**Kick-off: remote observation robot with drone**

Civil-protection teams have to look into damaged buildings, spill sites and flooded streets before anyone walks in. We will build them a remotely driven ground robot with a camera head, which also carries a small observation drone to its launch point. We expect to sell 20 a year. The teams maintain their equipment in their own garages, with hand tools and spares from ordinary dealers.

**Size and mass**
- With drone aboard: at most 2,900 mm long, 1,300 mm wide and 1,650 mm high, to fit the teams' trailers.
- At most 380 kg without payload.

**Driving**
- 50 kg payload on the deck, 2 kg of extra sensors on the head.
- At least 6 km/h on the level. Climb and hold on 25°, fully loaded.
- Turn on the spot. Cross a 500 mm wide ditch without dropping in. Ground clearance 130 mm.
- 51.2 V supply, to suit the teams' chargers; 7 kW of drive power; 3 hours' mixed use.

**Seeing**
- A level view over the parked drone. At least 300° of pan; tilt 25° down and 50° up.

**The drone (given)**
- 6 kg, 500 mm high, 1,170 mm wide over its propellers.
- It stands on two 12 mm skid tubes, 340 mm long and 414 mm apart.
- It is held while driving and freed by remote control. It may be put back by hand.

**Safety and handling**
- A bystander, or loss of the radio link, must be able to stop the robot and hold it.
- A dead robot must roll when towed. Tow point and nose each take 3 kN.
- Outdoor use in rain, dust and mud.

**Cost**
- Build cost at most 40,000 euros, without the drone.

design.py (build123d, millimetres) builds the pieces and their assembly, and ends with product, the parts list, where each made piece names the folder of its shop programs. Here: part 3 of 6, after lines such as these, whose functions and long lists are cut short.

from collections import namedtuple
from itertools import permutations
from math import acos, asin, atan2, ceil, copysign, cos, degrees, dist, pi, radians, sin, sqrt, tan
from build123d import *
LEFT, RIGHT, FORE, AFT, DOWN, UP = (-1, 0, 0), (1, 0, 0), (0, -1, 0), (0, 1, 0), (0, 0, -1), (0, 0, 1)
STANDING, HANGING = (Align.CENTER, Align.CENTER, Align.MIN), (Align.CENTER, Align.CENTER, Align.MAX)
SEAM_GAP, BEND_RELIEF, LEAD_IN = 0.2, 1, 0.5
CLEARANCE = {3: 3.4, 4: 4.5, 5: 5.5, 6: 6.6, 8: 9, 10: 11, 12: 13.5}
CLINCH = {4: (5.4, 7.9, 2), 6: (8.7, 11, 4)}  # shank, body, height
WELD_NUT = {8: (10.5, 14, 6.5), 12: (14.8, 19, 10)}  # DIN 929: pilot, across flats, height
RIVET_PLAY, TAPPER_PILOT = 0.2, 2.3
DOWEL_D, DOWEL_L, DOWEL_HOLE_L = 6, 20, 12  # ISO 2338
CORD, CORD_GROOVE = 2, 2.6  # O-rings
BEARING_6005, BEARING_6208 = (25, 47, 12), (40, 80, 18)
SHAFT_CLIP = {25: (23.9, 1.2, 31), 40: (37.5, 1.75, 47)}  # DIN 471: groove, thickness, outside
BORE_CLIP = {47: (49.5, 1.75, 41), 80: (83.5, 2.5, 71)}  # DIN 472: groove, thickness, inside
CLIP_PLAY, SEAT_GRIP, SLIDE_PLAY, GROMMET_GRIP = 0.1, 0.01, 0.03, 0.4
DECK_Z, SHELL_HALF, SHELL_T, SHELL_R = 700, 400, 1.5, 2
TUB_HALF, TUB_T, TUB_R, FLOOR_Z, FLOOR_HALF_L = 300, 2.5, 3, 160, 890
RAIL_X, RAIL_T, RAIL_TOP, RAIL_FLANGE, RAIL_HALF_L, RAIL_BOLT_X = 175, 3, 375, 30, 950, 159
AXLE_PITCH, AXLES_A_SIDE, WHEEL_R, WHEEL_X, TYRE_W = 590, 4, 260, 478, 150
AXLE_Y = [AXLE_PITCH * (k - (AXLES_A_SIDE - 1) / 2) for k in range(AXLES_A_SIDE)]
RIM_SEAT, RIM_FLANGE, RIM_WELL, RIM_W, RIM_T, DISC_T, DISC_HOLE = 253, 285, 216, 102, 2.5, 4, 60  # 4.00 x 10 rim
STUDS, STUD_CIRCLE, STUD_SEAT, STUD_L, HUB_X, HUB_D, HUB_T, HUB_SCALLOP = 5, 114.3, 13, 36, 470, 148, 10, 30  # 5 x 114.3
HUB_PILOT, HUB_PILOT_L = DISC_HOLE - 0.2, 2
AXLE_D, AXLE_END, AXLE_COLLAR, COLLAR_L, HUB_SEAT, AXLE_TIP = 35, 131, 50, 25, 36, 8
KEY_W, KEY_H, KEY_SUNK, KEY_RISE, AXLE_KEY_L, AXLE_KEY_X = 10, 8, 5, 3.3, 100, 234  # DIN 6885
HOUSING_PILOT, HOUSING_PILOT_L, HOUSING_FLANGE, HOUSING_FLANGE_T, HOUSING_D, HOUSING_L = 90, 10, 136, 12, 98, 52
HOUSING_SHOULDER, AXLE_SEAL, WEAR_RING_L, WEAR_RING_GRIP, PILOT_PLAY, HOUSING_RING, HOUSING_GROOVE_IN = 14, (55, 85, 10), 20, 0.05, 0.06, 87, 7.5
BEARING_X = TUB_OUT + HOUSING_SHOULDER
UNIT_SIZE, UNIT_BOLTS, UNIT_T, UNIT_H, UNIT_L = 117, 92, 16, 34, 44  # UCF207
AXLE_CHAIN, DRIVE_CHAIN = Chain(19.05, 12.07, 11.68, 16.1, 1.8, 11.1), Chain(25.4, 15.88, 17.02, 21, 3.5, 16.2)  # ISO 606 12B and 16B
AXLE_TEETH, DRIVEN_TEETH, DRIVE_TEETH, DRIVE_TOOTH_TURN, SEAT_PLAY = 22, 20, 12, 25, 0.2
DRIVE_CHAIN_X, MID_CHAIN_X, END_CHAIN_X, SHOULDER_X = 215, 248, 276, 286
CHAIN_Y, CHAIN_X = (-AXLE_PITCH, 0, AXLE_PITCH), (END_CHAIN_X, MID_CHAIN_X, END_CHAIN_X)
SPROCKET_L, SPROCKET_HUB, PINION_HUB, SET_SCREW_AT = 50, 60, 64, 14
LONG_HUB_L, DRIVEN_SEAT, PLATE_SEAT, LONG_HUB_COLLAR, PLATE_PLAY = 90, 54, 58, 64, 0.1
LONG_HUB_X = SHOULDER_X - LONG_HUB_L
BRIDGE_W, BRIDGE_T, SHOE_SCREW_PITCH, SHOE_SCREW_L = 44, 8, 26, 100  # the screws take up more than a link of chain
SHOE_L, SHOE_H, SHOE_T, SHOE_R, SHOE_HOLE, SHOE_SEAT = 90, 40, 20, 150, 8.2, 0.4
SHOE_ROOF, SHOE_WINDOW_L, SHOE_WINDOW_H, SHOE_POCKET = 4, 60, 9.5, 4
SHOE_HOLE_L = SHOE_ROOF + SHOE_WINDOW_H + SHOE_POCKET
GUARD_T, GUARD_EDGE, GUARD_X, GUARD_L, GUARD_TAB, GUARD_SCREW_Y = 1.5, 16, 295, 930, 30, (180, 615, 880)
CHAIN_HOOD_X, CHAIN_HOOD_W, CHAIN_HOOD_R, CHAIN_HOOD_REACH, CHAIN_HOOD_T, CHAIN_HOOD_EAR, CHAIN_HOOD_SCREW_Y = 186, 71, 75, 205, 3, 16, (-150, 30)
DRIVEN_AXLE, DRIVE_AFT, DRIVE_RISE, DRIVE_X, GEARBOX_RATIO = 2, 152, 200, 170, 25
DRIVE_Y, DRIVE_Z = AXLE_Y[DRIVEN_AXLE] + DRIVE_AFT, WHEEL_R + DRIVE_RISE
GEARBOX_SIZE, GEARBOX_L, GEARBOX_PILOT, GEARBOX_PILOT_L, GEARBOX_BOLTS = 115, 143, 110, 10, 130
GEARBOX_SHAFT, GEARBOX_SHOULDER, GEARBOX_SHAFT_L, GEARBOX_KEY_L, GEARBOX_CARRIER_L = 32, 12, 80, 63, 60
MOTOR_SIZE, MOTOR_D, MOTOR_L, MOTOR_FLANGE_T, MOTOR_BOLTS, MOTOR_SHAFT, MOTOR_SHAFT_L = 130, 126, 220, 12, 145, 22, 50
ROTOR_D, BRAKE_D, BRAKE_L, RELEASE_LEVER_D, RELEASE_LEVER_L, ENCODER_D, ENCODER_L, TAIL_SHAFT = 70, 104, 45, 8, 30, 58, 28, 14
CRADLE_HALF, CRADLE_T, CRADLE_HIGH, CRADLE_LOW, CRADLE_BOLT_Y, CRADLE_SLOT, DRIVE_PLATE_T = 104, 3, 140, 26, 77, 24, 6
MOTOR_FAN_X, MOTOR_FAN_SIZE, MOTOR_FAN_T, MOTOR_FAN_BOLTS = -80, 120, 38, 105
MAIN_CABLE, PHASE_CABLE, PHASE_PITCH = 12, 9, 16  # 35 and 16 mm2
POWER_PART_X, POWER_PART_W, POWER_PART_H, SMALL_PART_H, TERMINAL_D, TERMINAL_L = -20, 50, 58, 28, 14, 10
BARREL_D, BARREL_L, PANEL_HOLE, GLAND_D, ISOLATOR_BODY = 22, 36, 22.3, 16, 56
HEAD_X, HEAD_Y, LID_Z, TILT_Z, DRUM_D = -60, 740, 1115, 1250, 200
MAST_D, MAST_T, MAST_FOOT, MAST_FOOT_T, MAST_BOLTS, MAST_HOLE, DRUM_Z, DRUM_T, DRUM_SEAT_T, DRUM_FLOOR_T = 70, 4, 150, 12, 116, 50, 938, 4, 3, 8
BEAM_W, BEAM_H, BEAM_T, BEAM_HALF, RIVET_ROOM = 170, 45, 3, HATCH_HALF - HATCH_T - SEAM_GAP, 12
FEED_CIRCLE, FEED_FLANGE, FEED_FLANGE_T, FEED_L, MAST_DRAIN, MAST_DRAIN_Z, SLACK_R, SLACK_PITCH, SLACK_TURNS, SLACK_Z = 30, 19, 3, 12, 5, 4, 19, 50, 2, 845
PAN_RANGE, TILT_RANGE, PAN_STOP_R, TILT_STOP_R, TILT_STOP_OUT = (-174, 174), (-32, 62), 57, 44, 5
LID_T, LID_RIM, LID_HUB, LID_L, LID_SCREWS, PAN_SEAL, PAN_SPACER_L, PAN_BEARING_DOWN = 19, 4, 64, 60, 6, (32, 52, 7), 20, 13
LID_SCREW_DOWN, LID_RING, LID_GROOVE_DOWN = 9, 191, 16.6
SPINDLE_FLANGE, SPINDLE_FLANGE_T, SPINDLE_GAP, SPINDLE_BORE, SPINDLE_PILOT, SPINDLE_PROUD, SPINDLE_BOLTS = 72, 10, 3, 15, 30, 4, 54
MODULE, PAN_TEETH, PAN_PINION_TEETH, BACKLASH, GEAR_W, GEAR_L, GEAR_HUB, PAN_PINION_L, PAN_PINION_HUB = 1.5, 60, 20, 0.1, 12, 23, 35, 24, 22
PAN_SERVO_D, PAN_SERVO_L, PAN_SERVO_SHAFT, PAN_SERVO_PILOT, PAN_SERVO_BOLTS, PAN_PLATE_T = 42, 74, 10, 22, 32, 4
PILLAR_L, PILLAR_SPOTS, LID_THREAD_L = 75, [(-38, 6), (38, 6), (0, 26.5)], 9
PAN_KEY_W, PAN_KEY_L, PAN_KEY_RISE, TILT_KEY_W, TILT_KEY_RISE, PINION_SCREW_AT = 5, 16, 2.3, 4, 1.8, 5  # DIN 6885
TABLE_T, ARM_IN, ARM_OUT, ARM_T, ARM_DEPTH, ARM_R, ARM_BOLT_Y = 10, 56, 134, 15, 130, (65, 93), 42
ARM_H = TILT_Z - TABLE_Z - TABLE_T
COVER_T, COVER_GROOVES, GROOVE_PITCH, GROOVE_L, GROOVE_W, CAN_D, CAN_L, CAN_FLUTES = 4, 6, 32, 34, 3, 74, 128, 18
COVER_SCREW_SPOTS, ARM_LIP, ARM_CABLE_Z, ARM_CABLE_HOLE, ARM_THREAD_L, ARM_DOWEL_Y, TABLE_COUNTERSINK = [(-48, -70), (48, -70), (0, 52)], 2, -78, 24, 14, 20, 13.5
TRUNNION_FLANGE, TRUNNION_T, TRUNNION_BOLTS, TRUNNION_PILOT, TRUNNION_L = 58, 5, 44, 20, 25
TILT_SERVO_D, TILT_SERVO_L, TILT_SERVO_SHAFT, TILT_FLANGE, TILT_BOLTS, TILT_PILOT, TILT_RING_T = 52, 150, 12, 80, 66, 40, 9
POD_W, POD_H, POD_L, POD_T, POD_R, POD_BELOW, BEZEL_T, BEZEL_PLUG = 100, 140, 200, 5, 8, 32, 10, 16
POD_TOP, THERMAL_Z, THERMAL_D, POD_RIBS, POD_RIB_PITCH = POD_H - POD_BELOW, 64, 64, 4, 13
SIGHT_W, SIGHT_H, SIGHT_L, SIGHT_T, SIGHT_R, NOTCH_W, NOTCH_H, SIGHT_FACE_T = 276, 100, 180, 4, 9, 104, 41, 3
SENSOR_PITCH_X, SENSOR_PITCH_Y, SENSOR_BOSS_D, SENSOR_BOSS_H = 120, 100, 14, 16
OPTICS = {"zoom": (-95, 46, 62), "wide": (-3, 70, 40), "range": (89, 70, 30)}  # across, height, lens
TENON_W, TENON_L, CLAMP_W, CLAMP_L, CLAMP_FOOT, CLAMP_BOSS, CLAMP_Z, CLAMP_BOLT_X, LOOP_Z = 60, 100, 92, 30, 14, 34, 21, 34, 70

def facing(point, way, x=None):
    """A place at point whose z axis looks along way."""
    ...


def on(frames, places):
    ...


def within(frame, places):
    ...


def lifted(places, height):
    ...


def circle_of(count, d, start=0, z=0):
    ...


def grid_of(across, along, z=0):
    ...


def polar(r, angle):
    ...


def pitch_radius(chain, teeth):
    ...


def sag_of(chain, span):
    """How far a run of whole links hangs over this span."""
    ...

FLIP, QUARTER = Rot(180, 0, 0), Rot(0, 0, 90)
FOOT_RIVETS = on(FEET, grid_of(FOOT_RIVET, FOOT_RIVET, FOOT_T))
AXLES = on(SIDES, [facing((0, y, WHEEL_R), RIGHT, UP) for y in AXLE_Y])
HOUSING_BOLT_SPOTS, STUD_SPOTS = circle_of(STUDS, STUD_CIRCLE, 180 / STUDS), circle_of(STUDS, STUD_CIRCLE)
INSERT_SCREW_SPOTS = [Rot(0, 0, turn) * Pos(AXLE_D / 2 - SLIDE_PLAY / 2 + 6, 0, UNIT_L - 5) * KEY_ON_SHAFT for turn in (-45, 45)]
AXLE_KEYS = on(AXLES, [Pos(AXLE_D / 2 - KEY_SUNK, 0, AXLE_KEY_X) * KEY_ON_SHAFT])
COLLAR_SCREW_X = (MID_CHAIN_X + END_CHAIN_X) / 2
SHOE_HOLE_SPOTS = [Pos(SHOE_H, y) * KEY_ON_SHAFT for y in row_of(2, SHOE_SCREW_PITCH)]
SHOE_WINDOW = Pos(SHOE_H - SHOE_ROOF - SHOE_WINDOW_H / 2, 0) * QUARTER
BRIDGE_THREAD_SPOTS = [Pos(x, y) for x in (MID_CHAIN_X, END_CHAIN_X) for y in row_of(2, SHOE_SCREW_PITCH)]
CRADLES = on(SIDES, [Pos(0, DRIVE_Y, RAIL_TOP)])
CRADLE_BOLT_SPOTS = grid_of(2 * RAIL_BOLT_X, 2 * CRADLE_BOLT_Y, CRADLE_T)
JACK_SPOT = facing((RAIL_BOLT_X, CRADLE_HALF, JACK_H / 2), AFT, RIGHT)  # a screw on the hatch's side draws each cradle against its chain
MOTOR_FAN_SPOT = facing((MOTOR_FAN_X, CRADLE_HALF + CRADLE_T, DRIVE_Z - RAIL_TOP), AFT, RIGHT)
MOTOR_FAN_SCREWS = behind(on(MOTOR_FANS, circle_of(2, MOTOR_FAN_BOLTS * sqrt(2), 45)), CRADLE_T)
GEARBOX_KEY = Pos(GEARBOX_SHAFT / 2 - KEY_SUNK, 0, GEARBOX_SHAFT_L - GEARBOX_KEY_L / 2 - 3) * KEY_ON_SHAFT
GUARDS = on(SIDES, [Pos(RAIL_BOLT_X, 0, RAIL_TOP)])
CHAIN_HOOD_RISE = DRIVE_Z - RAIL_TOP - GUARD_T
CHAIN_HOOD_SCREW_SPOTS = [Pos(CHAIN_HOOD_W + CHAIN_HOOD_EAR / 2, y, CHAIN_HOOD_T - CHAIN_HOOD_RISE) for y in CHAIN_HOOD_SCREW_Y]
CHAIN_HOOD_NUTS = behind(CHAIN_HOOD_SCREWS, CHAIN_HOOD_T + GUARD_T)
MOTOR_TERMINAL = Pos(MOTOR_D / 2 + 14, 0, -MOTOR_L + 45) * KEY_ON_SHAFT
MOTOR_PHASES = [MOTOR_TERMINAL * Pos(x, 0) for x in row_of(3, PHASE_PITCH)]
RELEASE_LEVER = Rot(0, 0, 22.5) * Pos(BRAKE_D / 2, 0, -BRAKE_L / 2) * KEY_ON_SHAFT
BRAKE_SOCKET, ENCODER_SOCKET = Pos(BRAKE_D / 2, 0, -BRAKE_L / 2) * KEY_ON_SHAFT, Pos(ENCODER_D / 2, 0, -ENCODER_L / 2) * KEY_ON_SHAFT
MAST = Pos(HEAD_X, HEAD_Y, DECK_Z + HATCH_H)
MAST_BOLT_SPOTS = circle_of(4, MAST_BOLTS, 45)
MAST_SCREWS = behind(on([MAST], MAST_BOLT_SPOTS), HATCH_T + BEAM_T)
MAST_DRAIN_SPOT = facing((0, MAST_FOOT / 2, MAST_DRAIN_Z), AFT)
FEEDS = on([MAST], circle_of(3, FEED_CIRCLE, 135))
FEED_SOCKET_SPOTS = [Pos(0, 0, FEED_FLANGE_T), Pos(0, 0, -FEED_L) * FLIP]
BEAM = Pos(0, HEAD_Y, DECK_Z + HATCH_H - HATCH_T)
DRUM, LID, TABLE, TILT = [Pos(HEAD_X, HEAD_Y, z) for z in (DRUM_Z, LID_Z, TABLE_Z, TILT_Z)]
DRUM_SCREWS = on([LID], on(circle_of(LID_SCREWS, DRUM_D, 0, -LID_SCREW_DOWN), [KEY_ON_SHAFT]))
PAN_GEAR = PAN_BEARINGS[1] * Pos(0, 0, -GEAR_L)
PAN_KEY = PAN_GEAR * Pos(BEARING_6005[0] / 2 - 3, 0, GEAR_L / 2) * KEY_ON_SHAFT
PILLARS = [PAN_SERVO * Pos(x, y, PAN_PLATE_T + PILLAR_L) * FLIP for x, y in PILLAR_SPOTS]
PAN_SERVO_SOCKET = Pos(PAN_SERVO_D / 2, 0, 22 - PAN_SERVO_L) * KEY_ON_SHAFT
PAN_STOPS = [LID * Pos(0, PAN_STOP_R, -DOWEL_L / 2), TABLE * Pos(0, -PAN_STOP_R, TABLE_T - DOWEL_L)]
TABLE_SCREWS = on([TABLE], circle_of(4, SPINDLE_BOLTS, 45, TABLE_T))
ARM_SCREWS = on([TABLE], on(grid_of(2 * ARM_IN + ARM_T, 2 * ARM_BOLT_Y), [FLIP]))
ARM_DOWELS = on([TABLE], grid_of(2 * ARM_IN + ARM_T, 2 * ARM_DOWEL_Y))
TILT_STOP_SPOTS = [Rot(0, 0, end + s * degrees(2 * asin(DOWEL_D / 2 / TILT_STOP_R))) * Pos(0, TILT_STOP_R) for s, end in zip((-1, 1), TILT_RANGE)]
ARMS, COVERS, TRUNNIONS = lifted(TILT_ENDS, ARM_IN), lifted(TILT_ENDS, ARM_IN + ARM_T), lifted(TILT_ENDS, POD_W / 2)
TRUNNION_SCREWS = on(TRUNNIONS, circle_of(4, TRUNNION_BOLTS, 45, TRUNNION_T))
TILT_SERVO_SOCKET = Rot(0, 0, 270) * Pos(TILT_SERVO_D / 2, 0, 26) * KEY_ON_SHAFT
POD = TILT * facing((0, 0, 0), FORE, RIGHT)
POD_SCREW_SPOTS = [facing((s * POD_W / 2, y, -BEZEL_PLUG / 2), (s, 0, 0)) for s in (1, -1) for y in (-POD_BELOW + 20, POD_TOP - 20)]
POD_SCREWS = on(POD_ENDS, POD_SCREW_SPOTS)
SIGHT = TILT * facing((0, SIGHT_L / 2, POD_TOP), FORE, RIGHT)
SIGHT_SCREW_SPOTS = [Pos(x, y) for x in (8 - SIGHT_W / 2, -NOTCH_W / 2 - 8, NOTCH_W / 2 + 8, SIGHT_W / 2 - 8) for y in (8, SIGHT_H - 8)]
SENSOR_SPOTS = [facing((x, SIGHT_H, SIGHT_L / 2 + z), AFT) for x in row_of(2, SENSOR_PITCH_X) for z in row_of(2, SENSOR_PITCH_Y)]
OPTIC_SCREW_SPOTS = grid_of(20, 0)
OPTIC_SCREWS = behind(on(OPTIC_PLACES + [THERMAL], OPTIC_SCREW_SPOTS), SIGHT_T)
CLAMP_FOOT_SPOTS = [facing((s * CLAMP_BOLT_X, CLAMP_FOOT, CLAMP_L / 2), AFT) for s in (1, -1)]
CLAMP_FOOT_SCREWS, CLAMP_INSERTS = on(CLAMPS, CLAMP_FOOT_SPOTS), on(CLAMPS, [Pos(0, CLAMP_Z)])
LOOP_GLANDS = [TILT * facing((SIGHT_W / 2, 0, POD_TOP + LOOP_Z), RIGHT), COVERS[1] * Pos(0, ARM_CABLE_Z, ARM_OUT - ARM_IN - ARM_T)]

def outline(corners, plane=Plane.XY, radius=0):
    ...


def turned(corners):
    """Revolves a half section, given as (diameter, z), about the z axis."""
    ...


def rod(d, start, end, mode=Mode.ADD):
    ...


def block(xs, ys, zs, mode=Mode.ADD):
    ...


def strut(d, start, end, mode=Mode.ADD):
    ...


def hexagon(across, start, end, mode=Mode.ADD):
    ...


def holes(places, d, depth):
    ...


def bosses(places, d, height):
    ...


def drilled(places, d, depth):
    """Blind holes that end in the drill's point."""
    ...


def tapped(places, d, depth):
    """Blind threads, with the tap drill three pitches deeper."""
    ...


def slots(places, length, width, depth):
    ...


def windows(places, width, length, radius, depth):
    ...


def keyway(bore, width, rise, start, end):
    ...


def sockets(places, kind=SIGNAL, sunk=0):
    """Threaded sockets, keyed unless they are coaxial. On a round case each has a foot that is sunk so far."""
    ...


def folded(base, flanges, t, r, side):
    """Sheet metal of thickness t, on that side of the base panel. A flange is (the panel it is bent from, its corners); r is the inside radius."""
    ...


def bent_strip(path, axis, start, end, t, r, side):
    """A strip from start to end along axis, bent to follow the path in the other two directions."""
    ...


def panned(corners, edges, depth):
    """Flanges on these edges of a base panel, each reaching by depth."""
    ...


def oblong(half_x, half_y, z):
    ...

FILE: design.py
def make_rim():
    z, t, disc = RIM_W / 2, RIM_T, HUB_X - WHEEL_X
    outer = [(RIM_WELL, z - 32), (RIM_SEAT, z - 20), (RIM_SEAT, z), (RIM_FLANGE, z), (RIM_FLANGE, z + t)]
    inner = [(RIM_SEAT - 2 * t, z + t), (RIM_SEAT - 2 * t, z - 19), (RIM_WELL - 2 * t, z - 31)]
    dish = [(DISC_HOLE, disc), (HUB_D + 8, disc), (RIM_WELL - 30, disc + 14), (RIM_WELL - t, disc + 14)]
    with BuildPart() as rim:
        turned(outer + inner + [(d, -a) for d, a in reversed(outer + inner)])
        turned(dish + [(d, a + DISC_T) for d, a in reversed(dish)])
        with Locations(*lifted(STUD_SPOTS, disc + DISC_T)):
            CounterSinkHole(7, 9, 2 * DISC_T, 60)
        strut(9, (RIM_WELL / 2 + 6, 0, z - 26), (RIM_WELL / 2 - 10, 0, z + 4))  # valve
    return rim.part


def make_wheel_stud():
    with BuildPart() as stud:
        turned([(0, 4), (18, 4), (18, 0), (STUD_SEAT + 0.05, 0), (STUD_SEAT + 0.05, 1 - HUB_T), (12, -HUB_T), (12, 1 - STUD_L), (10, -STUD_L), (0, -STUD_L)])
    return stud.part


def make_wheel_nut():
    with BuildPart() as nut:
        hexagon(19, 0, 14)
        turned([(0, 0), (18, 0), (18 - 6 * tan(pi / 6), -3), (0, -3)])
        Hole(12 / 2)
    return nut.part


# Axles
def stepped(steps, start=0):
    """The outline of a shaft from (diameter, end) steps, each rising or falling edge with a lead-in."""
    corners = [(steps[0][0] - 4 * LEAD_IN, start), (steps[0][0], start + 2 * LEAD_IN)]
    for (d, z), (next_d, _) in zip(steps, steps[1:]):
        edge = LEAD_IN if abs(next_d - d) > 3 else 0
        corners += [(d, z), (next_d - 2 * edge, z), (next_d, z + edge)][:3 if edge else 2] if next_d > d else [(d, z - edge), (d - 2 * edge, z), (next_d, z)][0 if edge else 1:]
    return corners + [(steps[-1][0], steps[-1][1] - 2 * LEAD_IN), (steps[-1][0] - 4 * LEAD_IN, steps[-1][1])]


def clip_groove(shaft, z):
    """The groove for a circlip on a shaft, from z upward."""
    with BuildSketch(Plane.XY.offset(z)) as ring:
        Circle(shaft / 2 + 1)
        Circle(SHAFT_CLIP[shaft][0] / 2, mode=Mode.SUBTRACT)
    extrude(ring.sketch, SHAFT_CLIP[shaft][1] + CLIP_PLAY, mode=Mode.SUBTRACT)


def ring_groove(outside, bottom, z):
    """The outline of an O-ring's groove, from z upward."""
    return [(outside, z), (bottom, z), (bottom, z + CORD_GROOVE), (outside, z + CORD_GROOVE)]


def keyseat(place, length, width):
    with BuildSketch(Plane(place)) as seat:
        SlotOverall(length, width)
    extrude(seat.sketch, width, mode=Mode.SUBTRACT)


AXLE_STEPS = [(d, x - AXLE_END) for d, x in (
    (AXLE_D - SLIDE_PLAY, SHOULDER_X), (BEARING_6208[0] + SEAT_GRIP, BEARING_X + BEARING_6208[2]),
    (AXLE_COLLAR + WEAR_RING_GRIP, BEARING_X + BEARING_6208[2] + COLLAR_L), (BEARING_6208[0], HUB_X - HUB_T), (HUB_SEAT, HUB_X + AXLE_TIP))]


def make_axle():
    corners = stepped(AXLE_STEPS)
    with BuildPart() as axle:
        turned([(0, 0), *corners, (0, corners[-1][1])])
        clip_groove(BEARING_6208[0], BEARING_X - AXLE_END - SHAFT_CLIP[40][1] - CLIP_PLAY)
        keyseat(within(AXLES[0] * Pos(0, 0, AXLE_END), AXLE_KEYS[:1])[0], AXLE_KEY_L, KEY_W)
    return axle.part


def make_hub():
    with BuildPart() as hub:
        with BuildSketch():
            Circle(HUB_D / 2)
            with PolarLocations(HUB_D / 2, STUDS, 180 / STUDS):
                SlotOverall(2 * HUB_SCALLOP, HUB_SCALLOP, mode=Mode.SUBTRACT)
        extrude(amount=-HUB_T)
        rod(HUB_PILOT, 0, HUB_PILOT_L)
        Hole(HUB_SEAT / 2 + 0.15)
        holes(STUD_SPOTS, STUD_SEAT, HUB_T)
    return hub.part


def make_bearing_housing():
    seat, (groove, clip_t, shoulder), (_, seal_d, seal_w), c = BEARING_6208[1], BORE_CLIP[80], AXLE_SEAL, LEAD_IN
    clip_z, seal_z = HOUSING_SHOULDER + BEARING_6208[2], HOUSING_L - seal_w - 1
    pilot = HOUSING_PILOT - PILOT_PLAY
    outside = [(pilot - 2, -HOUSING_PILOT_L), (pilot, 1 - HOUSING_PILOT_L), *ring_groove(pilot, HOUSING_RING, -HOUSING_GROOVE_IN), (pilot, 0), (HOUSING_FLANGE - 2 * c, 0), (HOUSING_FLANGE, c),
               (HOUSING_FLANGE, HOUSING_FLANGE_T - 1), (HOUSING_FLANGE - 2, HOUSING_FLANGE_T), (HOUSING_D, HOUSING_FLANGE_T), (HOUSING_D, HOUSING_L - 2), (HOUSING_D - 4, HOUSING_L)]
    inside = [(seal_d + 2, HOUSING_L), (seal_d, HOUSING_L - 1), (seal_d, seal_z), (seat + 2 * c, seal_z), (seat, seal_z - c), (seat, HOUSING_SHOULDER),
              (shoulder, HOUSING_SHOULDER), (shoulder, -HOUSING_PILOT_L)]
    with BuildPart() as housing:
        turned(outside + inside)
        rod(groove, clip_z, clip_z + clip_t + CLIP_PLAY, Mode.SUBTRACT)
        holes(HOUSING_BOLT_SPOTS, CLEARANCE[8], HOUSING_FLANGE_T)
    return housing.part


def make_flange_unit():
    with BuildPart() as unit:
        with BuildSketch():
            RectangleRounded(UNIT_SIZE, UNIT_SIZE, (UNIT_SIZE - UNIT_BOLTS) / 2)
        extrude(amount=UNIT_T)
        turned([(0, UNIT_T), (UNIT_BOLTS + 2, UNIT_T), (UNIT_BOLTS - 4, UNIT_H), (0, UNIT_H)])
        Hole(AXLE_COLLAR / 2 - 0.95)
        holes(grid_of(UNIT_BOLTS, UNIT_BOLTS), 14, UNIT_T)
        strut(7, (UNIT_BOLTS / 2 - 4, 0, UNIT_T + 9), (UNIT_BOLTS / 2 + 12, 0, UNIT_T + 9))  # grease nipple
    return unit.part


def make_unit_insert():
    with BuildPart() as insert:
        turned([(AXLE_D, 1.5), (AXLE_COLLAR - 2, 1.5), (AXLE_COLLAR - 2, UNIT_L), (AXLE_D, UNIT_L)])
        holes(INSERT_SCREW_SPOTS, 6, 8)
    return insert.part


# Chains
def toothed_plate(chain, teeth, middle=0, turn=0):
    """ISO 606 teeth; a roller seat lies at that angle from the x axis."""
    half, seat, r = pi / teeth, chain.roller / 2 + SEAT_PLAY, pitch_radius(chain, teeth)
    flank, chord = chain.pitch - seat, r * cos(half)
    tip = asin(chain.pitch / 4 / flank)
    flank_points = [(chord + flank * sin(a), chain.pitch / 2 - flank * cos(a)) for a in (0, tip / 2, tip)]
    with BuildSketch(Plane.XY.offset(middle).rotated((0, 0, turn))) as wheel:
        with BuildLine():
            for k in range(teeth):
                spun = lambda p, step=0: Vector(p).rotate(Axis.Z, degrees((2 * (k + step) + 1) * half))
                rising, falling = [spun(p) for p in flank_points], [spun((x, -y)) for x, y in reversed(flank_points)]
                ThreePointArc(*rising)
                Line(rising[-1], falling[0])
                ThreePointArc(*falling)
                ThreePointArc(falling[-1], polar(r - seat, 2 * (k + 1) * half), spun(flank_points[0], 1))
        make_face()
    extrude(wheel.sketch, chain.tooth / 2, both=True)


def keyed_bore(bore, length, screw_at):
    with Locations(FLIP, Pos(0, 0, length)):
        CounterSinkHole(bore / 2, bore / 2 + LEAD_IN, length, 90)
    keyway(bore, KEY_W, KEY_RISE, 0, length)
    strut(8, (0, 0, screw_at), (2 * bore, 0, screw_at), Mode.SUBTRACT)


def make_axle_sprocket():
    with BuildPart() as sprocket:
        rod(SPROCKET_HUB, 0, SPROCKET_L)
        toothed_plate(AXLE_CHAIN, AXLE_TEETH, END_CHAIN_X - SHOULDER_X + SPROCKET_L)
        keyed_bore(AXLE_D, SPROCKET_L, SET_SCREW_AT)
    return sprocket.part


def make_drive_sprocket():
    length = GEARBOX_SHAFT_L - GEARBOX_SHOULDER
    with BuildPart() as sprocket:
        rod(PINION_HUB, 0, length)
        toothed_plate(DRIVE_CHAIN, DRIVE_TEETH, DRIVE_CHAIN_X - DRIVE_X - GEARBOX_SHOULDER, DRIVE_TOOTH_TURN)
        keyed_bore(GEARBOX_SHAFT, length, SET_SCREW_AT)
    return sprocket.part


def make_plate_wheel(chain, teeth, bore):
    with BuildPart() as wheel:
        toothed_plate(chain, teeth)
        Hole(bore / 2)
    return wheel.part


LONG_HUB_STEPS = [(d, x - LONG_HUB_X) for d, x in (
    (DRIVEN_SEAT - PLATE_PLAY, DRIVE_CHAIN_X + DRIVE_CHAIN.tooth / 2), (PLATE_SEAT - PLATE_PLAY, MID_CHAIN_X + AXLE_CHAIN.tooth / 2),
    (LONG_HUB_COLLAR, END_CHAIN_X - AXLE_CHAIN.tooth / 2), (PLATE_SEAT - PLATE_PLAY, SHOULDER_X))]


def make_sprocket_hub():
    """Carries all the plate wheels of a middle axle, each welded on against a shoulder, so the drive passes from chain to chain without a key."""
    with BuildPart() as hub:
        turned([(0, 0), *stepped(LONG_HUB_STEPS), (0, LONG_HUB_L)])
        keyed_bore(AXLE_D, LONG_HUB_L, COLLAR_SCREW_X - LONG_HUB_X)
    return hub.part


def make_tensioner_bridge():
    """Ties the rail to the wall, and has threads over both lanes of chain."""
    with BuildPart() as bridge:
        block((RAIL_X + RAIL_T, TUB_HALF), (-BRIDGE_W / 2, BRIDGE_W / 2), (-BRIDGE_T, 0))
        holes(BRIDGE_THREAD_SPOTS, 8, BRIDGE_T)
    return bridge.part


def make_tensioner_shoe():
    """Two screws press it down on the plates of the chain's upper run. When that run is slack, it hangs on their nuts, which turn with them in its window."""
    ends = [(SHOE_R - sqrt(SHOE_R ** 2 - (SHOE_L / 2) ** 2), s * SHOE_L / 2) for s in (1, -1)]
    with BuildPart() as shoe:
        with BuildSketch():
            with BuildLine():
                ThreePointArc(ends[0], (0, 0), ends[1])
                Polyline(ends[1], (SHOE_H, -SHOE_L / 2), (SHOE_H, SHOE_L / 2), ends[0])
            make_face()
        extrude(amount=SHOE_T / 2, both=True)
        slots([SHOE_WINDOW], SHOE_WINDOW_L, SHOE_WINDOW_H, SHOE_T)
        drilled(SHOE_HOLE_SPOTS, SHOE_HOLE, SHOE_HOLE_L)
    return shoe.part


def chain_pins(chain, wheels):
    """The pins of a chain that runs anticlockwise round two wheels of (centre, teeth, turn). Its free runs hang toward -x."""
    normals, seated = [], []
    for (a, za, _), (b, zb, _) in zip(wheels, wheels[::-1]):
        normals.append(atan2(b[1] - a[1], b[0] - a[0]) - acos((pitch_radius(chain, za) - pitch_radius(chain, zb)) / dist(a, b)))
    for k, (centre, teeth, turn) in enumerate(wheels):
        step, start, wrap = 2 * pi / teeth, normals[k - 1] - radians(turn), (normals[k] - normals[k - 1]) % (2 * pi)
        seats = range(round(start / step), round((start + wrap) / step) + 1)
        seated.append([Vector(centre) + Vector(polar(pitch_radius(chain, teeth), radians(turn) + n * step)) for n in seats])
    def free_run(a, b):
        count, across = ceil((b - a).length / chain.pitch), Vector(UP).cross(b - a).normalized()
        sag = across * copysign(sag_of(chain, (b - a).length), -across.X)
        return [a + (b - a) * (n / count) + sag * (4 * n * (count - n) / count ** 2) for n in range(1, count)]
    return [pin for arc, other in zip(seated, seated[::-1]) for pin in arc + free_run(arc[-1], other[0])]


def roller_chain(chain, wheels):
    pins = chain_pins(chain, wheels)
    links = [Pos((a + b) / 2) * Rot(0, 0, degrees(atan2((b - a).Y, (b - a).X))) for a, b in zip(pins, pins[1:] + pins[:1])]
    for layer in (0, 1):
        with BuildSketch(Plane.XY.offset(chain.inside / 2 + layer * chain.plate), Plane.XY.offset(-chain.inside / 2 - (layer + 1) * chain.plate)) as plates:
            with Locations(*links[layer::2]):
                SlotCenterToCenter(chain.pitch, chain.height - layer)  # the outer plates are the lower ones
        extrude(plates.sketch, chain.plate)
    with Locations(*pins):
        Cylinder(chain.roller / 2, chain.inside)


def make_axle_chain():
    with BuildPart() as chain:
        roller_chain(AXLE_CHAIN, [((0, s * AXLE_PITCH / 2), AXLE_TEETH, 0) for s in (-1, 1)])
    return chain.part


def make_drive_chain():
    with BuildPart() as chain:
        roller_chain(DRIVE_CHAIN, [((0, 0), DRIVEN_TEETH, 0), ((DRIVE_RISE, -DRIVE_AFT), DRIVE_TEETH, DRIVE_TOOTH_TURN)])
    return chain.part


GUARD_IN = RAIL_X - RAIL_FLANGE - RAIL_BOLT_X


def guard(way):
    """Covers half of one side's chains, and is screwed to the rail by its tabs."""
    outer, tabs = GUARD_X - RAIL_BOLT_X, (-GUARD_TAB, *GUARD_SCREW_Y)
    bent_strip([(GUARD_IN, GUARD_T), (outer, GUARD_T), (outer, -GUARD_EDGE)], 1, *sorted((way, way * GUARD_L)), GUARD_T, SHELL_R, DOWN)
    for near, far in zip(tabs, tabs[1:]):
        windows([Pos(GUARD_IN, way * (near + far) / 2)], 2 * (RAIL_FLANGE + RAIL_T + 4), far - near - GUARD_TAB, 5, 4)
    windows([Pos(outer, way * y) for y in CHAIN_Y[1:]], 2 * (GUARD_X - MID_CHAIN_X + 16), BRIDGE_W + 4, 5, GUARD_EDGE + 4)
    holes([Pos(0, way * y) for y in GUARD_SCREW_Y], CLEARANCE[6], 4)


def make_chain_guard():
    with BuildPart() as cover:
        guard(-1)
    return cover.part


def make_drive_guard():
    near, far = AXLE_Y[DRIVEN_AXLE] - 32, DRIVE_Y + 50
    with BuildPart() as cover:
        guard(1)
        windows([Pos(GUARD_IN, (near + far) / 2)], 2 * (DRIVE_CHAIN_X + 22 - RAIL_X + RAIL_FLANGE), far - near, 5, 4)
        holes(within(GUARDS[0], CHAIN_HOOD_NUTS), CLINCH[4][0], 4)
    return cover.part


def make_chain_hood():
    """Shuts in the drive chain and its sprocket above the guard, at every setting of the cradle."""
    toe, slot = (-CHAIN_HOOD_REACH, -CHAIN_HOOD_RISE), PINION_HUB + CRADLE_SLOT + 4
    brow = polar(CHAIN_HOOD_R, atan2(toe[1], toe[0]) - acos(CHAIN_HOOD_R / dist((0, 0), toe)))
    with BuildPart() as hood:
        with BuildSketch(Plane.YZ):
            with BuildLine():
                Polyline(brow, toe, (CHAIN_HOOD_R, -CHAIN_HOOD_RISE), (CHAIN_HOOD_R, 0))
                ThreePointArc((CHAIN_HOOD_R, 0), (0, CHAIN_HOOD_R), brow)
            make_face()
        extrude(amount=CHAIN_HOOD_W)
        offset(amount=-CHAIN_HOOD_T, openings=hood.faces().sort_by(Axis.Z)[0], kind=Kind.INTERSECTION)
        slots([facing((0, 0, -CHAIN_HOOD_RISE), LEFT, UP)], 2 * CHAIN_HOOD_RISE + slot, slot, CHAIN_HOOD_T)
        block((CHAIN_HOOD_W, CHAIN_HOOD_W + CHAIN_HOOD_EAR), (CHAIN_HOOD_SCREW_Y[0] - 10, CHAIN_HOOD_SCREW_Y[1] + 10), (-CHAIN_HOOD_RISE, CHAIN_HOOD_T - CHAIN_HOOD_RISE))
        holes(CHAIN_HOOD_SCREW_SPOTS, CLEARANCE[4], CHAIN_HOOD_T)
    return hood.part


# Drive units
def make_cradle():
    end, fan_half, fan_top = RAIL_X + RAIL_T, MOTOR_FAN_SIZE / 2 + 6, DRIVE_Z - RAIL_TOP + MOTOR_FAN_SIZE / 2 + 7
    gusset = [(-end, CRADLE_LOW), (-end, CRADLE_T), (end, CRADLE_T), (end, CRADLE_HIGH), (DRIVE_X - 20, CRADLE_HIGH), (0, CRADLE_LOW)]
    fan_wall = [(MOTOR_FAN_X + s * fan_half, z) for s, z in ((1, CRADLE_LOW), (1, fan_top), (-1, fan_top), (-1, CRADLE_LOW))]
    with BuildPart() as cradle:
        folded(oblong(end, CRADLE_HALF, CRADLE_T), [(0, [(x, y, z) for x, z in wall]) for y, wall in ((-CRADLE_HALF, gusset), (CRADLE_HALF, gusset + fan_wall))], CRADLE_T, CRADLE_T, DOWN)
        slots(on(CRADLE_BOLT_SPOTS, [QUARTER]), CRADLE_SLOT + CLEARANCE[8], CLEARANCE[8], 4)
        windows([Location()], 2 * (RAIL_X - RAIL_FLANGE - 15), 2 * (CRADLE_HALF - 35), 25, 4)
        holes([JACK_SPOT], WELD_NUT[8][0], CRADLE_T)
        holes([MOTOR_FAN_SPOT], MOTOR_FAN_SIZE - 6, CRADLE_T)
        holes(within(CRADLES[0], MOTOR_FAN_SCREWS), CLEARANCE[4], CRADLE_T)
    return cradle.part


def make_drive_plate():
    foot, shoulder, top = RAIL_TOP + CRADLE_T - DRIVE_Z, RAIL_TOP + CRADLE_HIGH - DRIVE_Z, GEARBOX_SIZE / 2 + 14
    half = [(foot, CRADLE_HALF - 5), (foot + 5, CRADLE_HALF), (shoulder, CRADLE_HALF), (top, GEARBOX_SIZE / 2)]
    with BuildPart() as plate:
        extrude(outline(half[::-1] + [(x, -y) for x, y in half]), DRIVE_PLATE_T)
        Hole((GEARBOX_PILOT + 0.3) / 2)
        holes(circle_of(4, GEARBOX_BOLTS, 45), CLEARANCE[8], DRIVE_PLATE_T)
    return plate.part


def square_flange(size, start, end):
    with BuildSketch(Plane.XY.offset(start)) as flange:
        RectangleRounded(size, size, 14)
    extrude(flange.sketch, end - start)

def make_gearbox_case():
    with BuildPart() as case:
        square_flange(GEARBOX_SIZE, -20, 0)
        rod(GEARBOX_SIZE - 2, 0, -GEARBOX_L)
        square_flange(MOTOR_SIZE, -GEARBOX_L, 36 - GEARBOX_L)
        rod(GEARBOX_PILOT, 0, GEARBOX_PILOT_L)
        Hole(45.1 / 2)
        rod(90, -20, -GEARBOX_CARRIER_L - 20, Mode.SUBTRACT)
        rod(GEARBOX_PILOT + 0.05, -GEARBOX_L, 6 - GEARBOX_L, Mode.SUBTRACT)
        holes(circle_of(4, GEARBOX_BOLTS, 45), 8, 17)
        holes(circle_of(4, MOTOR_BOLTS, 45, -GEARBOX_L), 8, 17)
    return case.part


def make_gearbox_output():
    with BuildPart() as output:
        rod(88, -20.1, -GEARBOX_CARRIER_L)
        rod(45, -GEARBOX_CARRIER_L, GEARBOX_SHOULDER)
        rod(GEARBOX_SHAFT - SLIDE_PLAY, 0, GEARBOX_SHAFT_L)
        chamfer(output.edges().sort_by(Axis.Z)[-1], 1)
        keyseat(GEARBOX_KEY, GEARBOX_KEY_L, KEY_W)
    return output.part


def make_gearbox_input():
    with BuildPart() as sun:
        rod(60, -GEARBOX_CARRIER_L - 0.5, -GEARBOX_CARRIER_L - 19.9)
        rod(45, -GEARBOX_CARRIER_L - 1, 10 - GEARBOX_L)
        rod(MOTOR_SHAFT, -GEARBOX_L, MOTOR_SHAFT_L + 2 - GEARBOX_L, Mode.SUBTRACT)
        keyway(MOTOR_SHAFT, 6, 2.8, -GEARBOX_L, MOTOR_SHAFT_L + 2 - GEARBOX_L)
    return sun.part


def make_motor_stator():
    with BuildPart() as stator:
        square_flange(MOTOR_SIZE, -MOTOR_FLANGE_T, 0)
        rod(MOTOR_D, 0, -MOTOR_L)
        with Locations(*circle_of(12, MOTOR_D, 15, -MOTOR_L / 2 - 6)):
            Box(10, 12, MOTOR_L - 50, mode=Mode.SUBTRACT)
        rod(GEARBOX_PILOT, 0, 5)
        with Locations(MOTOR_TERMINAL):
            Box(3 * PHASE_PITCH + 6, 40, 22, align=HANGING)
        bosses(MOTOR_PHASES, TERMINAL_D, TERMINAL_L)
        Hole((MOTOR_SHAFT + 0.1) / 2)
        rod(ROTOR_D + 1.5, -20, 20 - MOTOR_L, Mode.SUBTRACT)
        holes(circle_of(4, MOTOR_BOLTS, 45), CLEARANCE[8], MOTOR_FLANGE_T)
    return stator.part


def make_motor_rotor():
    with BuildPart() as rotor:
        rod(MOTOR_SHAFT, MOTOR_SHAFT_L, 1 - MOTOR_L)
        block((0, MOTOR_SHAFT / 2 + 2.5), (-2.99, 2.99), (12, MOTOR_SHAFT_L - 4))  # DIN 6885 key
        rod(ROTOR_D, -20.1, 20.1 - MOTOR_L)
        rod(TAIL_SHAFT, 0, -MOTOR_L - BRAKE_L - ENCODER_L / 2)
    return rotor.part


def make_motor_brake():
    with BuildPart() as brake:
        rod(BRAKE_D, 0, -BRAKE_L)
        Hole((TAIL_SHAFT + 0.1) / 2)
        sockets([BRAKE_SOCKET], sunk=4)
        bosses(lifted([RELEASE_LEVER], -4), RELEASE_LEVER_D, RELEASE_LEVER_L + 4)
    return brake.part


def make_motor_encoder():
    with BuildPart() as encoder:
        rod(ENCODER_D, 0, -ENCODER_L)
        Hole((TAIL_SHAFT + 0.1) / 2, ENCODER_L / 2 + 2)
        sockets([ENCODER_SOCKET], sunk=4)
    return encoder.part


# Camera head
def make_mast_beam():
    web = oblong(BEAM_HALF - BEAM_T, BEAM_W / 2 - BEAM_T, -BEAM_T)
    with BuildPart() as beam:
        folded(web, panned(web, (0, 2, 1, 3), Vector(0, 0, BEAM_T - BEAM_H)), BEAM_T, BEAM_T + 1, UP)
        holes(within(BEAM, MAST_SCREWS), CLEARANCE[8], 6)
        holes(within(BEAM, FEEDS), GLAND_D + 0.3, 8)
        holes([spot for spot in within(BEAM, FOOT_RIVETS) if abs(spot.position.Y) < BEAM_W / 2], RIVET_ROOM, 10)
    return beam.part


def make_feed_through():
    """Seals the hatch under the mast, with a socket on each side."""
    with BuildPart() as feed:
        rod(FEED_FLANGE, 0, FEED_FLANGE_T)
        rod(GLAND_D, 0, -FEED_L)
        sockets(FEED_SOCKET_SPOTS)
    return feed.part


def make_mast_foot():
    with BuildPart() as foot:
        rod(MAST_FOOT, 0, MAST_FOOT_T)
        Hole(MAST_HOLE / 2)
        holes(MAST_BOLT_SPOTS, 8, MAST_FOOT_T)
        holes([MAST_DRAIN_SPOT], MAST_DRAIN, MAST_FOOT / 2)
    return foot.part


MAST_L, DRUM_L = DRUM_Z - DRUM_FLOOR_T - MAST.position.Z - MAST_FOOT_T, LID_Z - LID_RIM - DRUM_Z


def make_mast():
    with BuildPart() as mast:
        rod(MAST_D, 0, MAST_L)
        Hole(MAST_D / 2 - MAST_T)
    return mast.part


def make_drum_floor():
    with BuildPart() as floor:
        rod(DRUM_D, 0, -DRUM_FLOOR_T)
        Hole(MAST_HOLE / 2)
    return floor.part


def make_drum():
    bore, seat, seat_from = DRUM_D - 2 * DRUM_T, DRUM_D - 2 * DRUM_SEAT_T, DRUM_L + LID_RIM - LID_T - 1
    with BuildPart() as drum:
        turned([(bore, 0), (DRUM_D, 0), (DRUM_D, DRUM_L), (seat + 2 * LEAD_IN, DRUM_L), (seat, DRUM_L - 3 * LEAD_IN), (seat, seat_from), (bore, seat_from - 1)])
        holes(within(DRUM, DRUM_SCREWS), CLEARANCE[4], 6)
    return drum.part


def make_drum_lid():
    seat, (groove, clip_t, lip), (_, seal_d, seal_w), spigot, c = BEARING_6005[1], BORE_CLIP[47], PAN_SEAL, DRUM_D - 2 * DRUM_SEAT_T - 0.2, LEAD_IN
    floor = -PAN_BEARING_DOWN - 2 * BEARING_6005[2] - PAN_SPACER_L
    outside = [(DRUM_D - 2, 0), (DRUM_D, -1), (DRUM_D, -LID_RIM), (spigot, -LID_RIM), *ring_groove(spigot, LID_RING, -LID_GROOVE_DOWN)[::-1], (spigot, 1 - LID_T), (spigot - 2, -LID_T),
               (LID_HUB, -LID_T), (LID_HUB, 1 - LID_L), (LID_HUB - 2, -LID_L)]
    inside = [(lip, -LID_L), (lip, floor), (seat, floor), (seat, -seal_w - 1 - c), (seat + 2 * c, -seal_w - 1), (seal_d, -seal_w - 1), (seal_d, -c), (seal_d + 2 * c, 0)]
    with BuildPart() as lid:
        turned(outside + inside)
        rod(groove, -PAN_BEARING_DOWN, -PAN_BEARING_DOWN + clip_t + CLIP_PLAY, Mode.SUBTRACT)
        tapped(lifted(within(LID, DRUM_SCREWS), -DRUM_SEAT_T - 0.1), 4, LID_THREAD_L)
        tapped(within(LID, PILLARS), 5, LID_THREAD_L)
        drilled([Pos(0, PAN_STOP_R)], DOWEL_D, DOWEL_HOLE_L)
    return lid.part


def make_bearing_spacer():
    with BuildPart() as spacer:
        rod(BEARING_6005[1] - 0.2, 0, PAN_SPACER_L)
        chamfer(spacer.edges().filter_by(GeomType.CIRCLE), LEAD_IN)
        Hole(BORE_CLIP[47][2] / 2)
    return spacer.part


SPINDLE_END = (within(TABLE, [PAN_GEAR])[0]).position.Z - 6
SPINDLE_STEPS = [(BEARING_6005[0] - SLIDE_PLAY, SPINDLE_END + 6 + GEAR_L - 1), (BEARING_6005[0] + SEAT_GRIP, -SPINDLE_FLANGE_T - SPINDLE_GAP - PAN_BEARING_DOWN),
                 (PAN_SEAL[0], -SPINDLE_FLANGE_T), (SPINDLE_FLANGE, 0), (SPINDLE_PILOT - 0.1, TABLE_T + SPINDLE_PROUD)]


def make_spindle():
    corners = stepped(SPINDLE_STEPS, SPINDLE_END)
    with BuildPart() as spindle:
        turned([(SPINDLE_BORE, SPINDLE_END), *corners, (SPINDLE_BORE, corners[-1][1])])
        clip_groove(BEARING_6005[0], SPINDLE_END + 6 - SHAFT_CLIP[25][1] - CLIP_PLAY)
        keyseat(within(TABLE, [PAN_KEY])[0], PAN_KEY_L, PAN_KEY_W)
        holes(circle_of(4, SPINDLE_BOLTS, 45), 6, SPINDLE_FLANGE_T)
    return spindle.part


def involute_teeth(teeth):
    """Spur teeth of 20 degrees pressure angle; one stands on the x axis."""
    pitch_r, pressure = MODULE * teeth / 2, radians(20)
    base_r, root_r, tip_r = pitch_r * cos(pressure), pitch_r - 1.25 * MODULE, pitch_r + MODULE
    def half_angle(r):
        roll = acos(min(base_r / r, 1))
        return (pi * MODULE / 2 - BACKLASH) / (2 * pitch_r) + tan(pressure) - pressure - tan(roll) + roll
    with BuildSketch() as wheel:
        with BuildLine():
            for middle in (2 * pi * k / teeth for k in range(teeth)):
                radii = [max(root_r, base_r), pitch_r, tip_r]
                up, down = [polar(r, middle - half_angle(r)) for r in radii], [polar(r, middle + half_angle(r)) for r in reversed(radii)]
                feet = [polar(root_r, middle + a) for a in (-half_angle(root_r), half_angle(root_r), 2 * pi / teeth - half_angle(root_r))]
                if base_r > root_r:
                    Line(feet[0], up[0])
                    Line(down[-1], feet[1])
                ThreePointArc(*up)
                Line(up[-1], down[0])
                ThreePointArc(*down)
                Line(*feet[1:])
        make_face()
    return wheel.sketch


def make_pan_gear():
    with BuildPart() as gear:
        extrude(involute_teeth(PAN_TEETH), GEAR_W)
        rod(GEAR_HUB, 0, GEAR_L)
        with Locations(FLIP, Pos(0, 0, GEAR_L)):
            CounterSinkHole(BEARING_6005[0] / 2, BEARING_6005[0] / 2 + LEAD_IN, GEAR_L, 90)
        keyway(BEARING_6005[0], PAN_KEY_W, PAN_KEY_RISE, 0, GEAR_L)
    return gear.part


def make_pan_pinion():
    with BuildPart() as pinion:
        extrude(involute_teeth(PAN_PINION_TEETH).moved(Pos(0, 0, PAN_PINION_L)), -GEAR_W - 2)
        rod(PAN_PINION_HUB, 0, PAN_PINION_L)
        with Locations(FLIP):
            CounterSinkHole(PAN_SERVO_SHAFT / 2, PAN_SERVO_SHAFT / 2 + LEAD_IN, PAN_PINION_L, 90)
        strut(4, (0, 0, PINION_SCREW_AT), (PAN_PINION_HUB, 0, PINION_SCREW_AT), Mode.SUBTRACT)
    return pinion.part


def make_pan_plate():
    (side_x, side_y), (_, rear_y) = PILLAR_SPOTS[1:]
    half = [(PAN_SERVO_D / 2, -PAN_SERVO_D / 2 - 3), (side_x + 9, side_y - 7), (side_x + 6, side_y + 8), (7, rear_y + 7.5)]
    with BuildPart() as plate:
        extrude(outline(half + [(-x, y) for x, y in reversed(half)], radius=4), PAN_PLATE_T)
        Hole(PAN_SERVO_PILOT / 2 + 0.1)
        holes(circle_of(4, PAN_SERVO_BOLTS, 45), CLEARANCE[3], PAN_PLATE_T)
        holes([Pos(spot) for spot in PILLAR_SPOTS], CLEARANCE[5], PAN_PLATE_T)
    return plate.part


def make_pan_servo():
    with BuildPart() as servo:
        rod(PAN_SERVO_D, 0, -PAN_SERVO_L)
        rod(PAN_SERVO_PILOT, 0, 2)
        Hole(7.05, 20)
        holes(circle_of(4, PAN_SERVO_BOLTS, 45), 3, 8)
        sockets([PAN_SERVO_SOCKET], sunk=4)
    return servo.part


def make_pan_servo_shaft():
    with BuildPart() as shaft:
        rod(14, 0, -26.9)
        rod(PAN_SERVO_SHAFT - SLIDE_PLAY, 0, PAN_PINION_L - 1)
        block((PAN_SERVO_SHAFT / 2 - 1, PAN_SERVO_SHAFT), (-5, 5), (0, PAN_PINION_L), Mode.SUBTRACT)
    return shaft.part


def make_turntable():
    with BuildPart() as table:
        with BuildSketch():
            RectangleRounded(2 * ARM_OUT, ARM_DEPTH, 4)
        extrude(amount=TABLE_T)
        Hole(SPINDLE_PILOT / 2 + 0.1)
        holes(within(TABLE, ARM_SCREWS), CLEARANCE[6], TABLE_T)
        holes(within(TABLE, ARM_DOWELS + PAN_STOPS[1:]), DOWEL_D, DOWEL_L)
        with Locations(*within(TABLE, TABLE_SCREWS)):
            CounterSinkHole(CLEARANCE[6] / 2, TABLE_COUNTERSINK / 2, TABLE_T, 90)
    return table.part


def arm_outline(radius, inset=0, z=0):
    """An arm seen along the tilt axis: round above, and straight down to the turntable."""
    foot_x, foot_y, r = ARM_DEPTH / 2 - inset, inset - ARM_H, radius - inset
    touch = polar(r, atan2(foot_y, foot_x) + acos(r / dist((0, 0), (foot_x, foot_y))))
    with BuildSketch(Plane.XY.offset(z)) as arm:
        with BuildLine():
            Polyline((-touch[0], touch[1]), (-foot_x, foot_y), (foot_x, foot_y), touch)
            ThreePointArc(touch, (0, r), (-touch[0], touch[1]))
        make_face()
    return arm.sketch


ARM_FOOT_SPOTS, ARM_DOWEL_SPOTS = [[facing((s * x, -ARM_H, ARM_T / 2), FORE) for s in (1, -1)] for x in (ARM_BOLT_Y, ARM_DOWEL_Y)]


def arm_plate(radius):
    extrude(arm_outline(radius), ARM_T)
    Hole(BORE_CLIP[47][2] / 2)
    with Locations((0, 0, ARM_T)):
        CounterSinkHole(BEARING_6005[1] / 2, BEARING_6005[1] / 2 + LEAD_IN, ARM_T - ARM_LIP, 90)
    holes([Pos(spot) for spot in COVER_SCREW_SPOTS], 4, ARM_T)
    tapped(ARM_FOOT_SPOTS, 6, ARM_THREAD_L)
    drilled(ARM_DOWEL_SPOTS, DOWEL_D, DOWEL_HOLE_L)


def make_left_arm():
    with BuildPart() as arm:
        arm_plate(ARM_R[0])
        holes(TILT_STOP_SPOTS, DOWEL_D, ARM_T)
    return arm.part


def make_right_arm():
    with BuildPart() as arm:
        arm_plate(ARM_R[1])
        holes(circle_of(4, TILT_BOLTS, 45), 5, ARM_T)
        holes([Pos(0, ARM_CABLE_Z)], ARM_CABLE_HOLE, ARM_T)
    return arm.part


COVER_H = ARM_OUT - ARM_IN - ARM_T


def arm_cover(radius):
    spots = [Pos(spot) for spot in COVER_SCREW_SPOTS]
    extrude(arm_outline(radius), COVER_H)
    extrude(arm_outline(radius, COVER_T), COVER_H - COVER_T, mode=Mode.SUBTRACT)
    bosses(spots, 14, COVER_H)
    holes(lifted(spots, COVER_H), 8.5, COVER_H - COVER_T)
    holes(spots, CLEARANCE[4], COVER_T)
    with BuildSketch(Plane.XY.offset(COVER_H)) as grooves:
        with Locations((0, radius - 14 - GROOVE_PITCH * (COVER_GROOVES - 1) / 2)):
            with GridLocations(0, GROOVE_PITCH, 1, COVER_GROOVES):
                Rectangle(4 * radius, GROOVE_W)
        add(arm_outline(radius, COVER_T / 2), mode=Mode.SUBTRACT)
    extrude(grooves.sketch, -GROOVE_L, mode=Mode.SUBTRACT)


def make_left_cover():
    with BuildPart() as cover:
        arm_cover(ARM_R[0])
    return cover.part


def make_right_cover():
    with BuildPart() as cover:
        arm_cover(ARM_R[1])
        turned([(0, COVER_H), (CAN_D, COVER_H), (CAN_D, COVER_H + CAN_L - 2), (CAN_D - 4, COVER_H + CAN_L), (0, COVER_H + CAN_L)])
        with Locations(*circle_of(CAN_FLUTES, CAN_D, 0, COVER_H + CAN_L)):
            Box(COVER_T, GROOVE_W, CAN_L - 28, align=HANGING, mode=Mode.SUBTRACT)
        rod(CAN_D - 2 * COVER_T, 0, COVER_H + CAN_L - COVER_T, Mode.SUBTRACT)
        holes([Pos(0, ARM_CABLE_Z, COVER_H)], GLAND_D + 0.4, COVER_T)
    return cover.part


TRUNNION_STEPS = [(TRUNNION_PILOT - 0.1, 0), (TRUNNION_FLANGE, TRUNNION_T), (SHAFT_CLIP[25][2], ARM_IN + ARM_LIP - POD_W / 2), (BEARING_6005[0] + SEAT_GRIP, TRUNNION_L)]


def make_trunnion():
    with BuildPart() as trunnion:
        turned([(TILT_SERVO_SHAFT, -3), *stepped(TRUNNION_STEPS, -3), (TILT_SERVO_SHAFT + 2 * LEAD_IN, TRUNNION_L), (TILT_SERVO_SHAFT, TRUNNION_L - LEAD_IN)])
        clip_groove(BEARING_6005[0], TRUNNION_STEPS[2][1] + BEARING_6005[2])
        keyway(TILT_SERVO_SHAFT, TILT_KEY_W, TILT_KEY_RISE, -3, TRUNNION_L)
        with Locations(*circle_of(4, TRUNNION_BOLTS, 45, TRUNNION_T)):
            CounterSinkHole(CLEARANCE[4] / 2, 4.5, TRUNNION_T, 90)
    return trunnion.part


def make_servo_ring():
    spigot, depth = BEARING_6005[1] - 0.1, ARM_LIP + BEARING_6005[2] - ARM_T
    with BuildPart() as ring:
        turned([(TILT_PILOT + 0.1, depth), (spigot, depth), (spigot, 0), (TILT_FLANGE, 0), (TILT_FLANGE, TILT_RING_T - LEAD_IN), (TILT_FLANGE - 2 * LEAD_IN, TILT_RING_T),
                (TILT_PILOT + 0.1 + 2 * LEAD_IN, TILT_RING_T), (TILT_PILOT + 0.1, TILT_RING_T - LEAD_IN)])
        holes(circle_of(4, TILT_BOLTS, 45), CLEARANCE[5], TILT_RING_T)
    return ring.part


def make_tilt_servo():
    with BuildPart() as servo:
        turned([(0, -2), (TILT_PILOT, -2), (TILT_PILOT, 0), (TILT_FLANGE, 0), (TILT_FLANGE, 6), (TILT_SERVO_D, 6), (TILT_SERVO_D, TILT_SERVO_L), (0, TILT_SERVO_L)])
        Hole(8.55, 25)
        holes(circle_of(4, TILT_BOLTS, 45), CLEARANCE[5], 6)
        sockets([TILT_SERVO_SOCKET], sunk=4)
    return servo.part


def make_tilt_servo_shaft():
    with BuildPart() as shaft:
        rod(17, -3, 24.9)
        rod(TILT_SERVO_SHAFT - SLIDE_PLAY, 0, -25)
        block((0, TILT_SERVO_SHAFT / 2 + 1.5), (-1.99, 1.99), (-23, -7))  # DIN 6885 key
    return shaft.part


def pod_section(inset=0):
    with BuildSketch() as section:
        with Locations((0, POD_H / 2 - POD_BELOW)):
            RectangleRounded(POD_W - 2 * inset, POD_H - 2 * inset, max(POD_R - inset, 1))
    return section.sketch


POD_CABLE_HOLE, POD_CABLE_SPOT, POD_STOP_SPOT = 24, facing((0, POD_TOP, 0), AFT), facing((-POD_W / 2, TILT_STOP_R, 0), LEFT)


def make_pod():
    with BuildPart() as pod:
        extrude(pod_section(), POD_L / 2, both=True)
        extrude(pod_section(POD_T), POD_L, both=True, mode=Mode.SUBTRACT)
        holes(within(POD, TRUNNIONS), TRUNNION_PILOT, 8)
        holes(within(POD, TRUNNION_SCREWS), 4, TRUNNION_T + 8)
        holes(within(POD, POD_SCREWS), CLEARANCE[3], 8)
        holes(within(POD, CLAMP_FOOT_SCREWS), 5, CLAMP_FOOT + 8)
        holes([POD_CABLE_SPOT], POD_CABLE_HOLE, 8)
        holes([POD_STOP_SPOT], DOWEL_D, 8)
    return pod.part


def pod_cap(t):
    extrude(pod_section(), t)
    extrude(pod_section(POD_T + 0.25), -BEZEL_PLUG)
    block((POD_T + 9 - POD_W / 2, POD_W / 2 - POD_T - 9), (POD_T + 3 - POD_BELOW, POD_TOP - POD_T - 3), (-BEZEL_PLUG, 0), Mode.SUBTRACT)
    holes(POD_SCREW_SPOTS, TAPPER_PILOT, POD_T + 9)


def make_pod_bezel():
    with BuildPart() as bezel:
        pod_cap(BEZEL_T)
        chamfer(bezel.faces().sort_by(Axis.Z)[-1].edges(), 2)
        holes([Pos(0, THERMAL_Z)], THERMAL_D + 0.6, BEZEL_T)
        with Locations(*[Pos(0, THERMAL_Z - THERMAL_D / 2 - 9 - k * POD_RIB_PITCH, BEZEL_T) for k in range(POD_RIBS)]):
            Box(POD_W - 12, 5, 4, align=HANGING, mode=Mode.SUBTRACT)
    return bezel.part


def make_pod_back():
    with BuildPart() as back:
        pod_cap(SIGHT_T)
        holes(on([Pos(0, THERMAL_Z)], OPTIC_SCREW_SPOTS), CLEARANCE[4], SIGHT_T)
    return back.part


def make_sight_clamp():
    with BuildPart() as clamp:
        with BuildSketch() as side:
            Rectangle(CLAMP_W, CLAMP_FOOT, align=(Align.CENTER, Align.MIN))
            Rectangle(CLAMP_BOSS, CLAMP_Z, align=(Align.CENTER, Align.MIN))
            with Locations((0, CLAMP_Z)):
                Circle(CLAMP_BOSS / 2)
            fillet([v for v in side.vertices() if abs(v.Y - CLAMP_FOOT) < 0.1 and abs(v.X) < CLAMP_W / 3], 6.5)
        extrude(amount=CLAMP_L)
        holes([Pos(0, CLAMP_Z)], CLEARANCE[6], CLAMP_L)
        holes(CLAMP_FOOT_SPOTS, CLEARANCE[5], CLAMP_FOOT)
    return clamp.part


def sight_section(inset=0, z=0):
    x, notch, top = SIGHT_W / 2 - inset, NOTCH_W / 2 + inset, SIGHT_H - inset
    half = [(notch, NOTCH_H + inset), (notch, inset), (x, inset), (x, top)]
    return outline(half + [(-a, b) for a, b in reversed(half)], Plane.XY.offset(z), SIGHT_R - inset)


def make_sight_housing():
    near, far = (SIGHT_L - TENON_L) / 2, (SIGHT_L + TENON_L) / 2
    with BuildPart() as housing:
        extrude(sight_section(), SIGHT_L)
        block((-TENON_W / 2, TENON_W / 2), (0, NOTCH_H), (near, far))
        extrude(sight_section(SIGHT_T, SIGHT_T), SIGHT_L, mode=Mode.SUBTRACT)
        block((SIGHT_T - TENON_W / 2, TENON_W / 2 - SIGHT_T), (SIGHT_T, NOTCH_H + SIGHT_T), (near + 16, far - 16), Mode.SUBTRACT)
        bosses(SIGHT_SCREW_SPOTS, 11, SIGHT_L)
        holes(lifted(SIGHT_SCREW_SPOTS, SIGHT_L), TAPPER_PILOT, 14)
        holes([facing((0, 0, SIGHT_L / 2), AFT)], POD_CABLE_HOLE, 2 * SIGHT_T)
        holes(within(SIGHT, CLAMP_INSERTS), 7, 13)
        bosses(lifted(SENSOR_SPOTS, -SENSOR_BOSS_H), SENSOR_BOSS_D, SENSOR_BOSS_H - 1)
        holes(SENSOR_SPOTS, 7, 13)
        holes(within(SIGHT, OPTIC_SCREWS[:6]), CLEARANCE[4], SIGHT_T)
        holes(within(SIGHT, LOOP_GLANDS[:1]), GLAND_D + 0.4, SIGHT_T)
    return housing.part


def make_sight_face():
    with BuildPart() as face:
        extrude(sight_section(), SIGHT_FACE_T)
        for x, y, lens in OPTICS.values():
            holes([Pos(x, y)], lens + 0.4, SIGHT_FACE_T)
        holes(SIGHT_SCREW_SPOTS, CLEARANCE[3], SIGHT_FACE_T)
    return face.part


def lens_cap(d, z, height):
    with BuildSketch(Plane.XZ) as section:
        with BuildLine():
            TangentArc((0, z + height), (d / 2, z), tangent=(1, 0))
            Polyline((d / 2, z), (0, z), (0, z + height))
        make_face()
    revolve(section.sketch, Axis.Z)
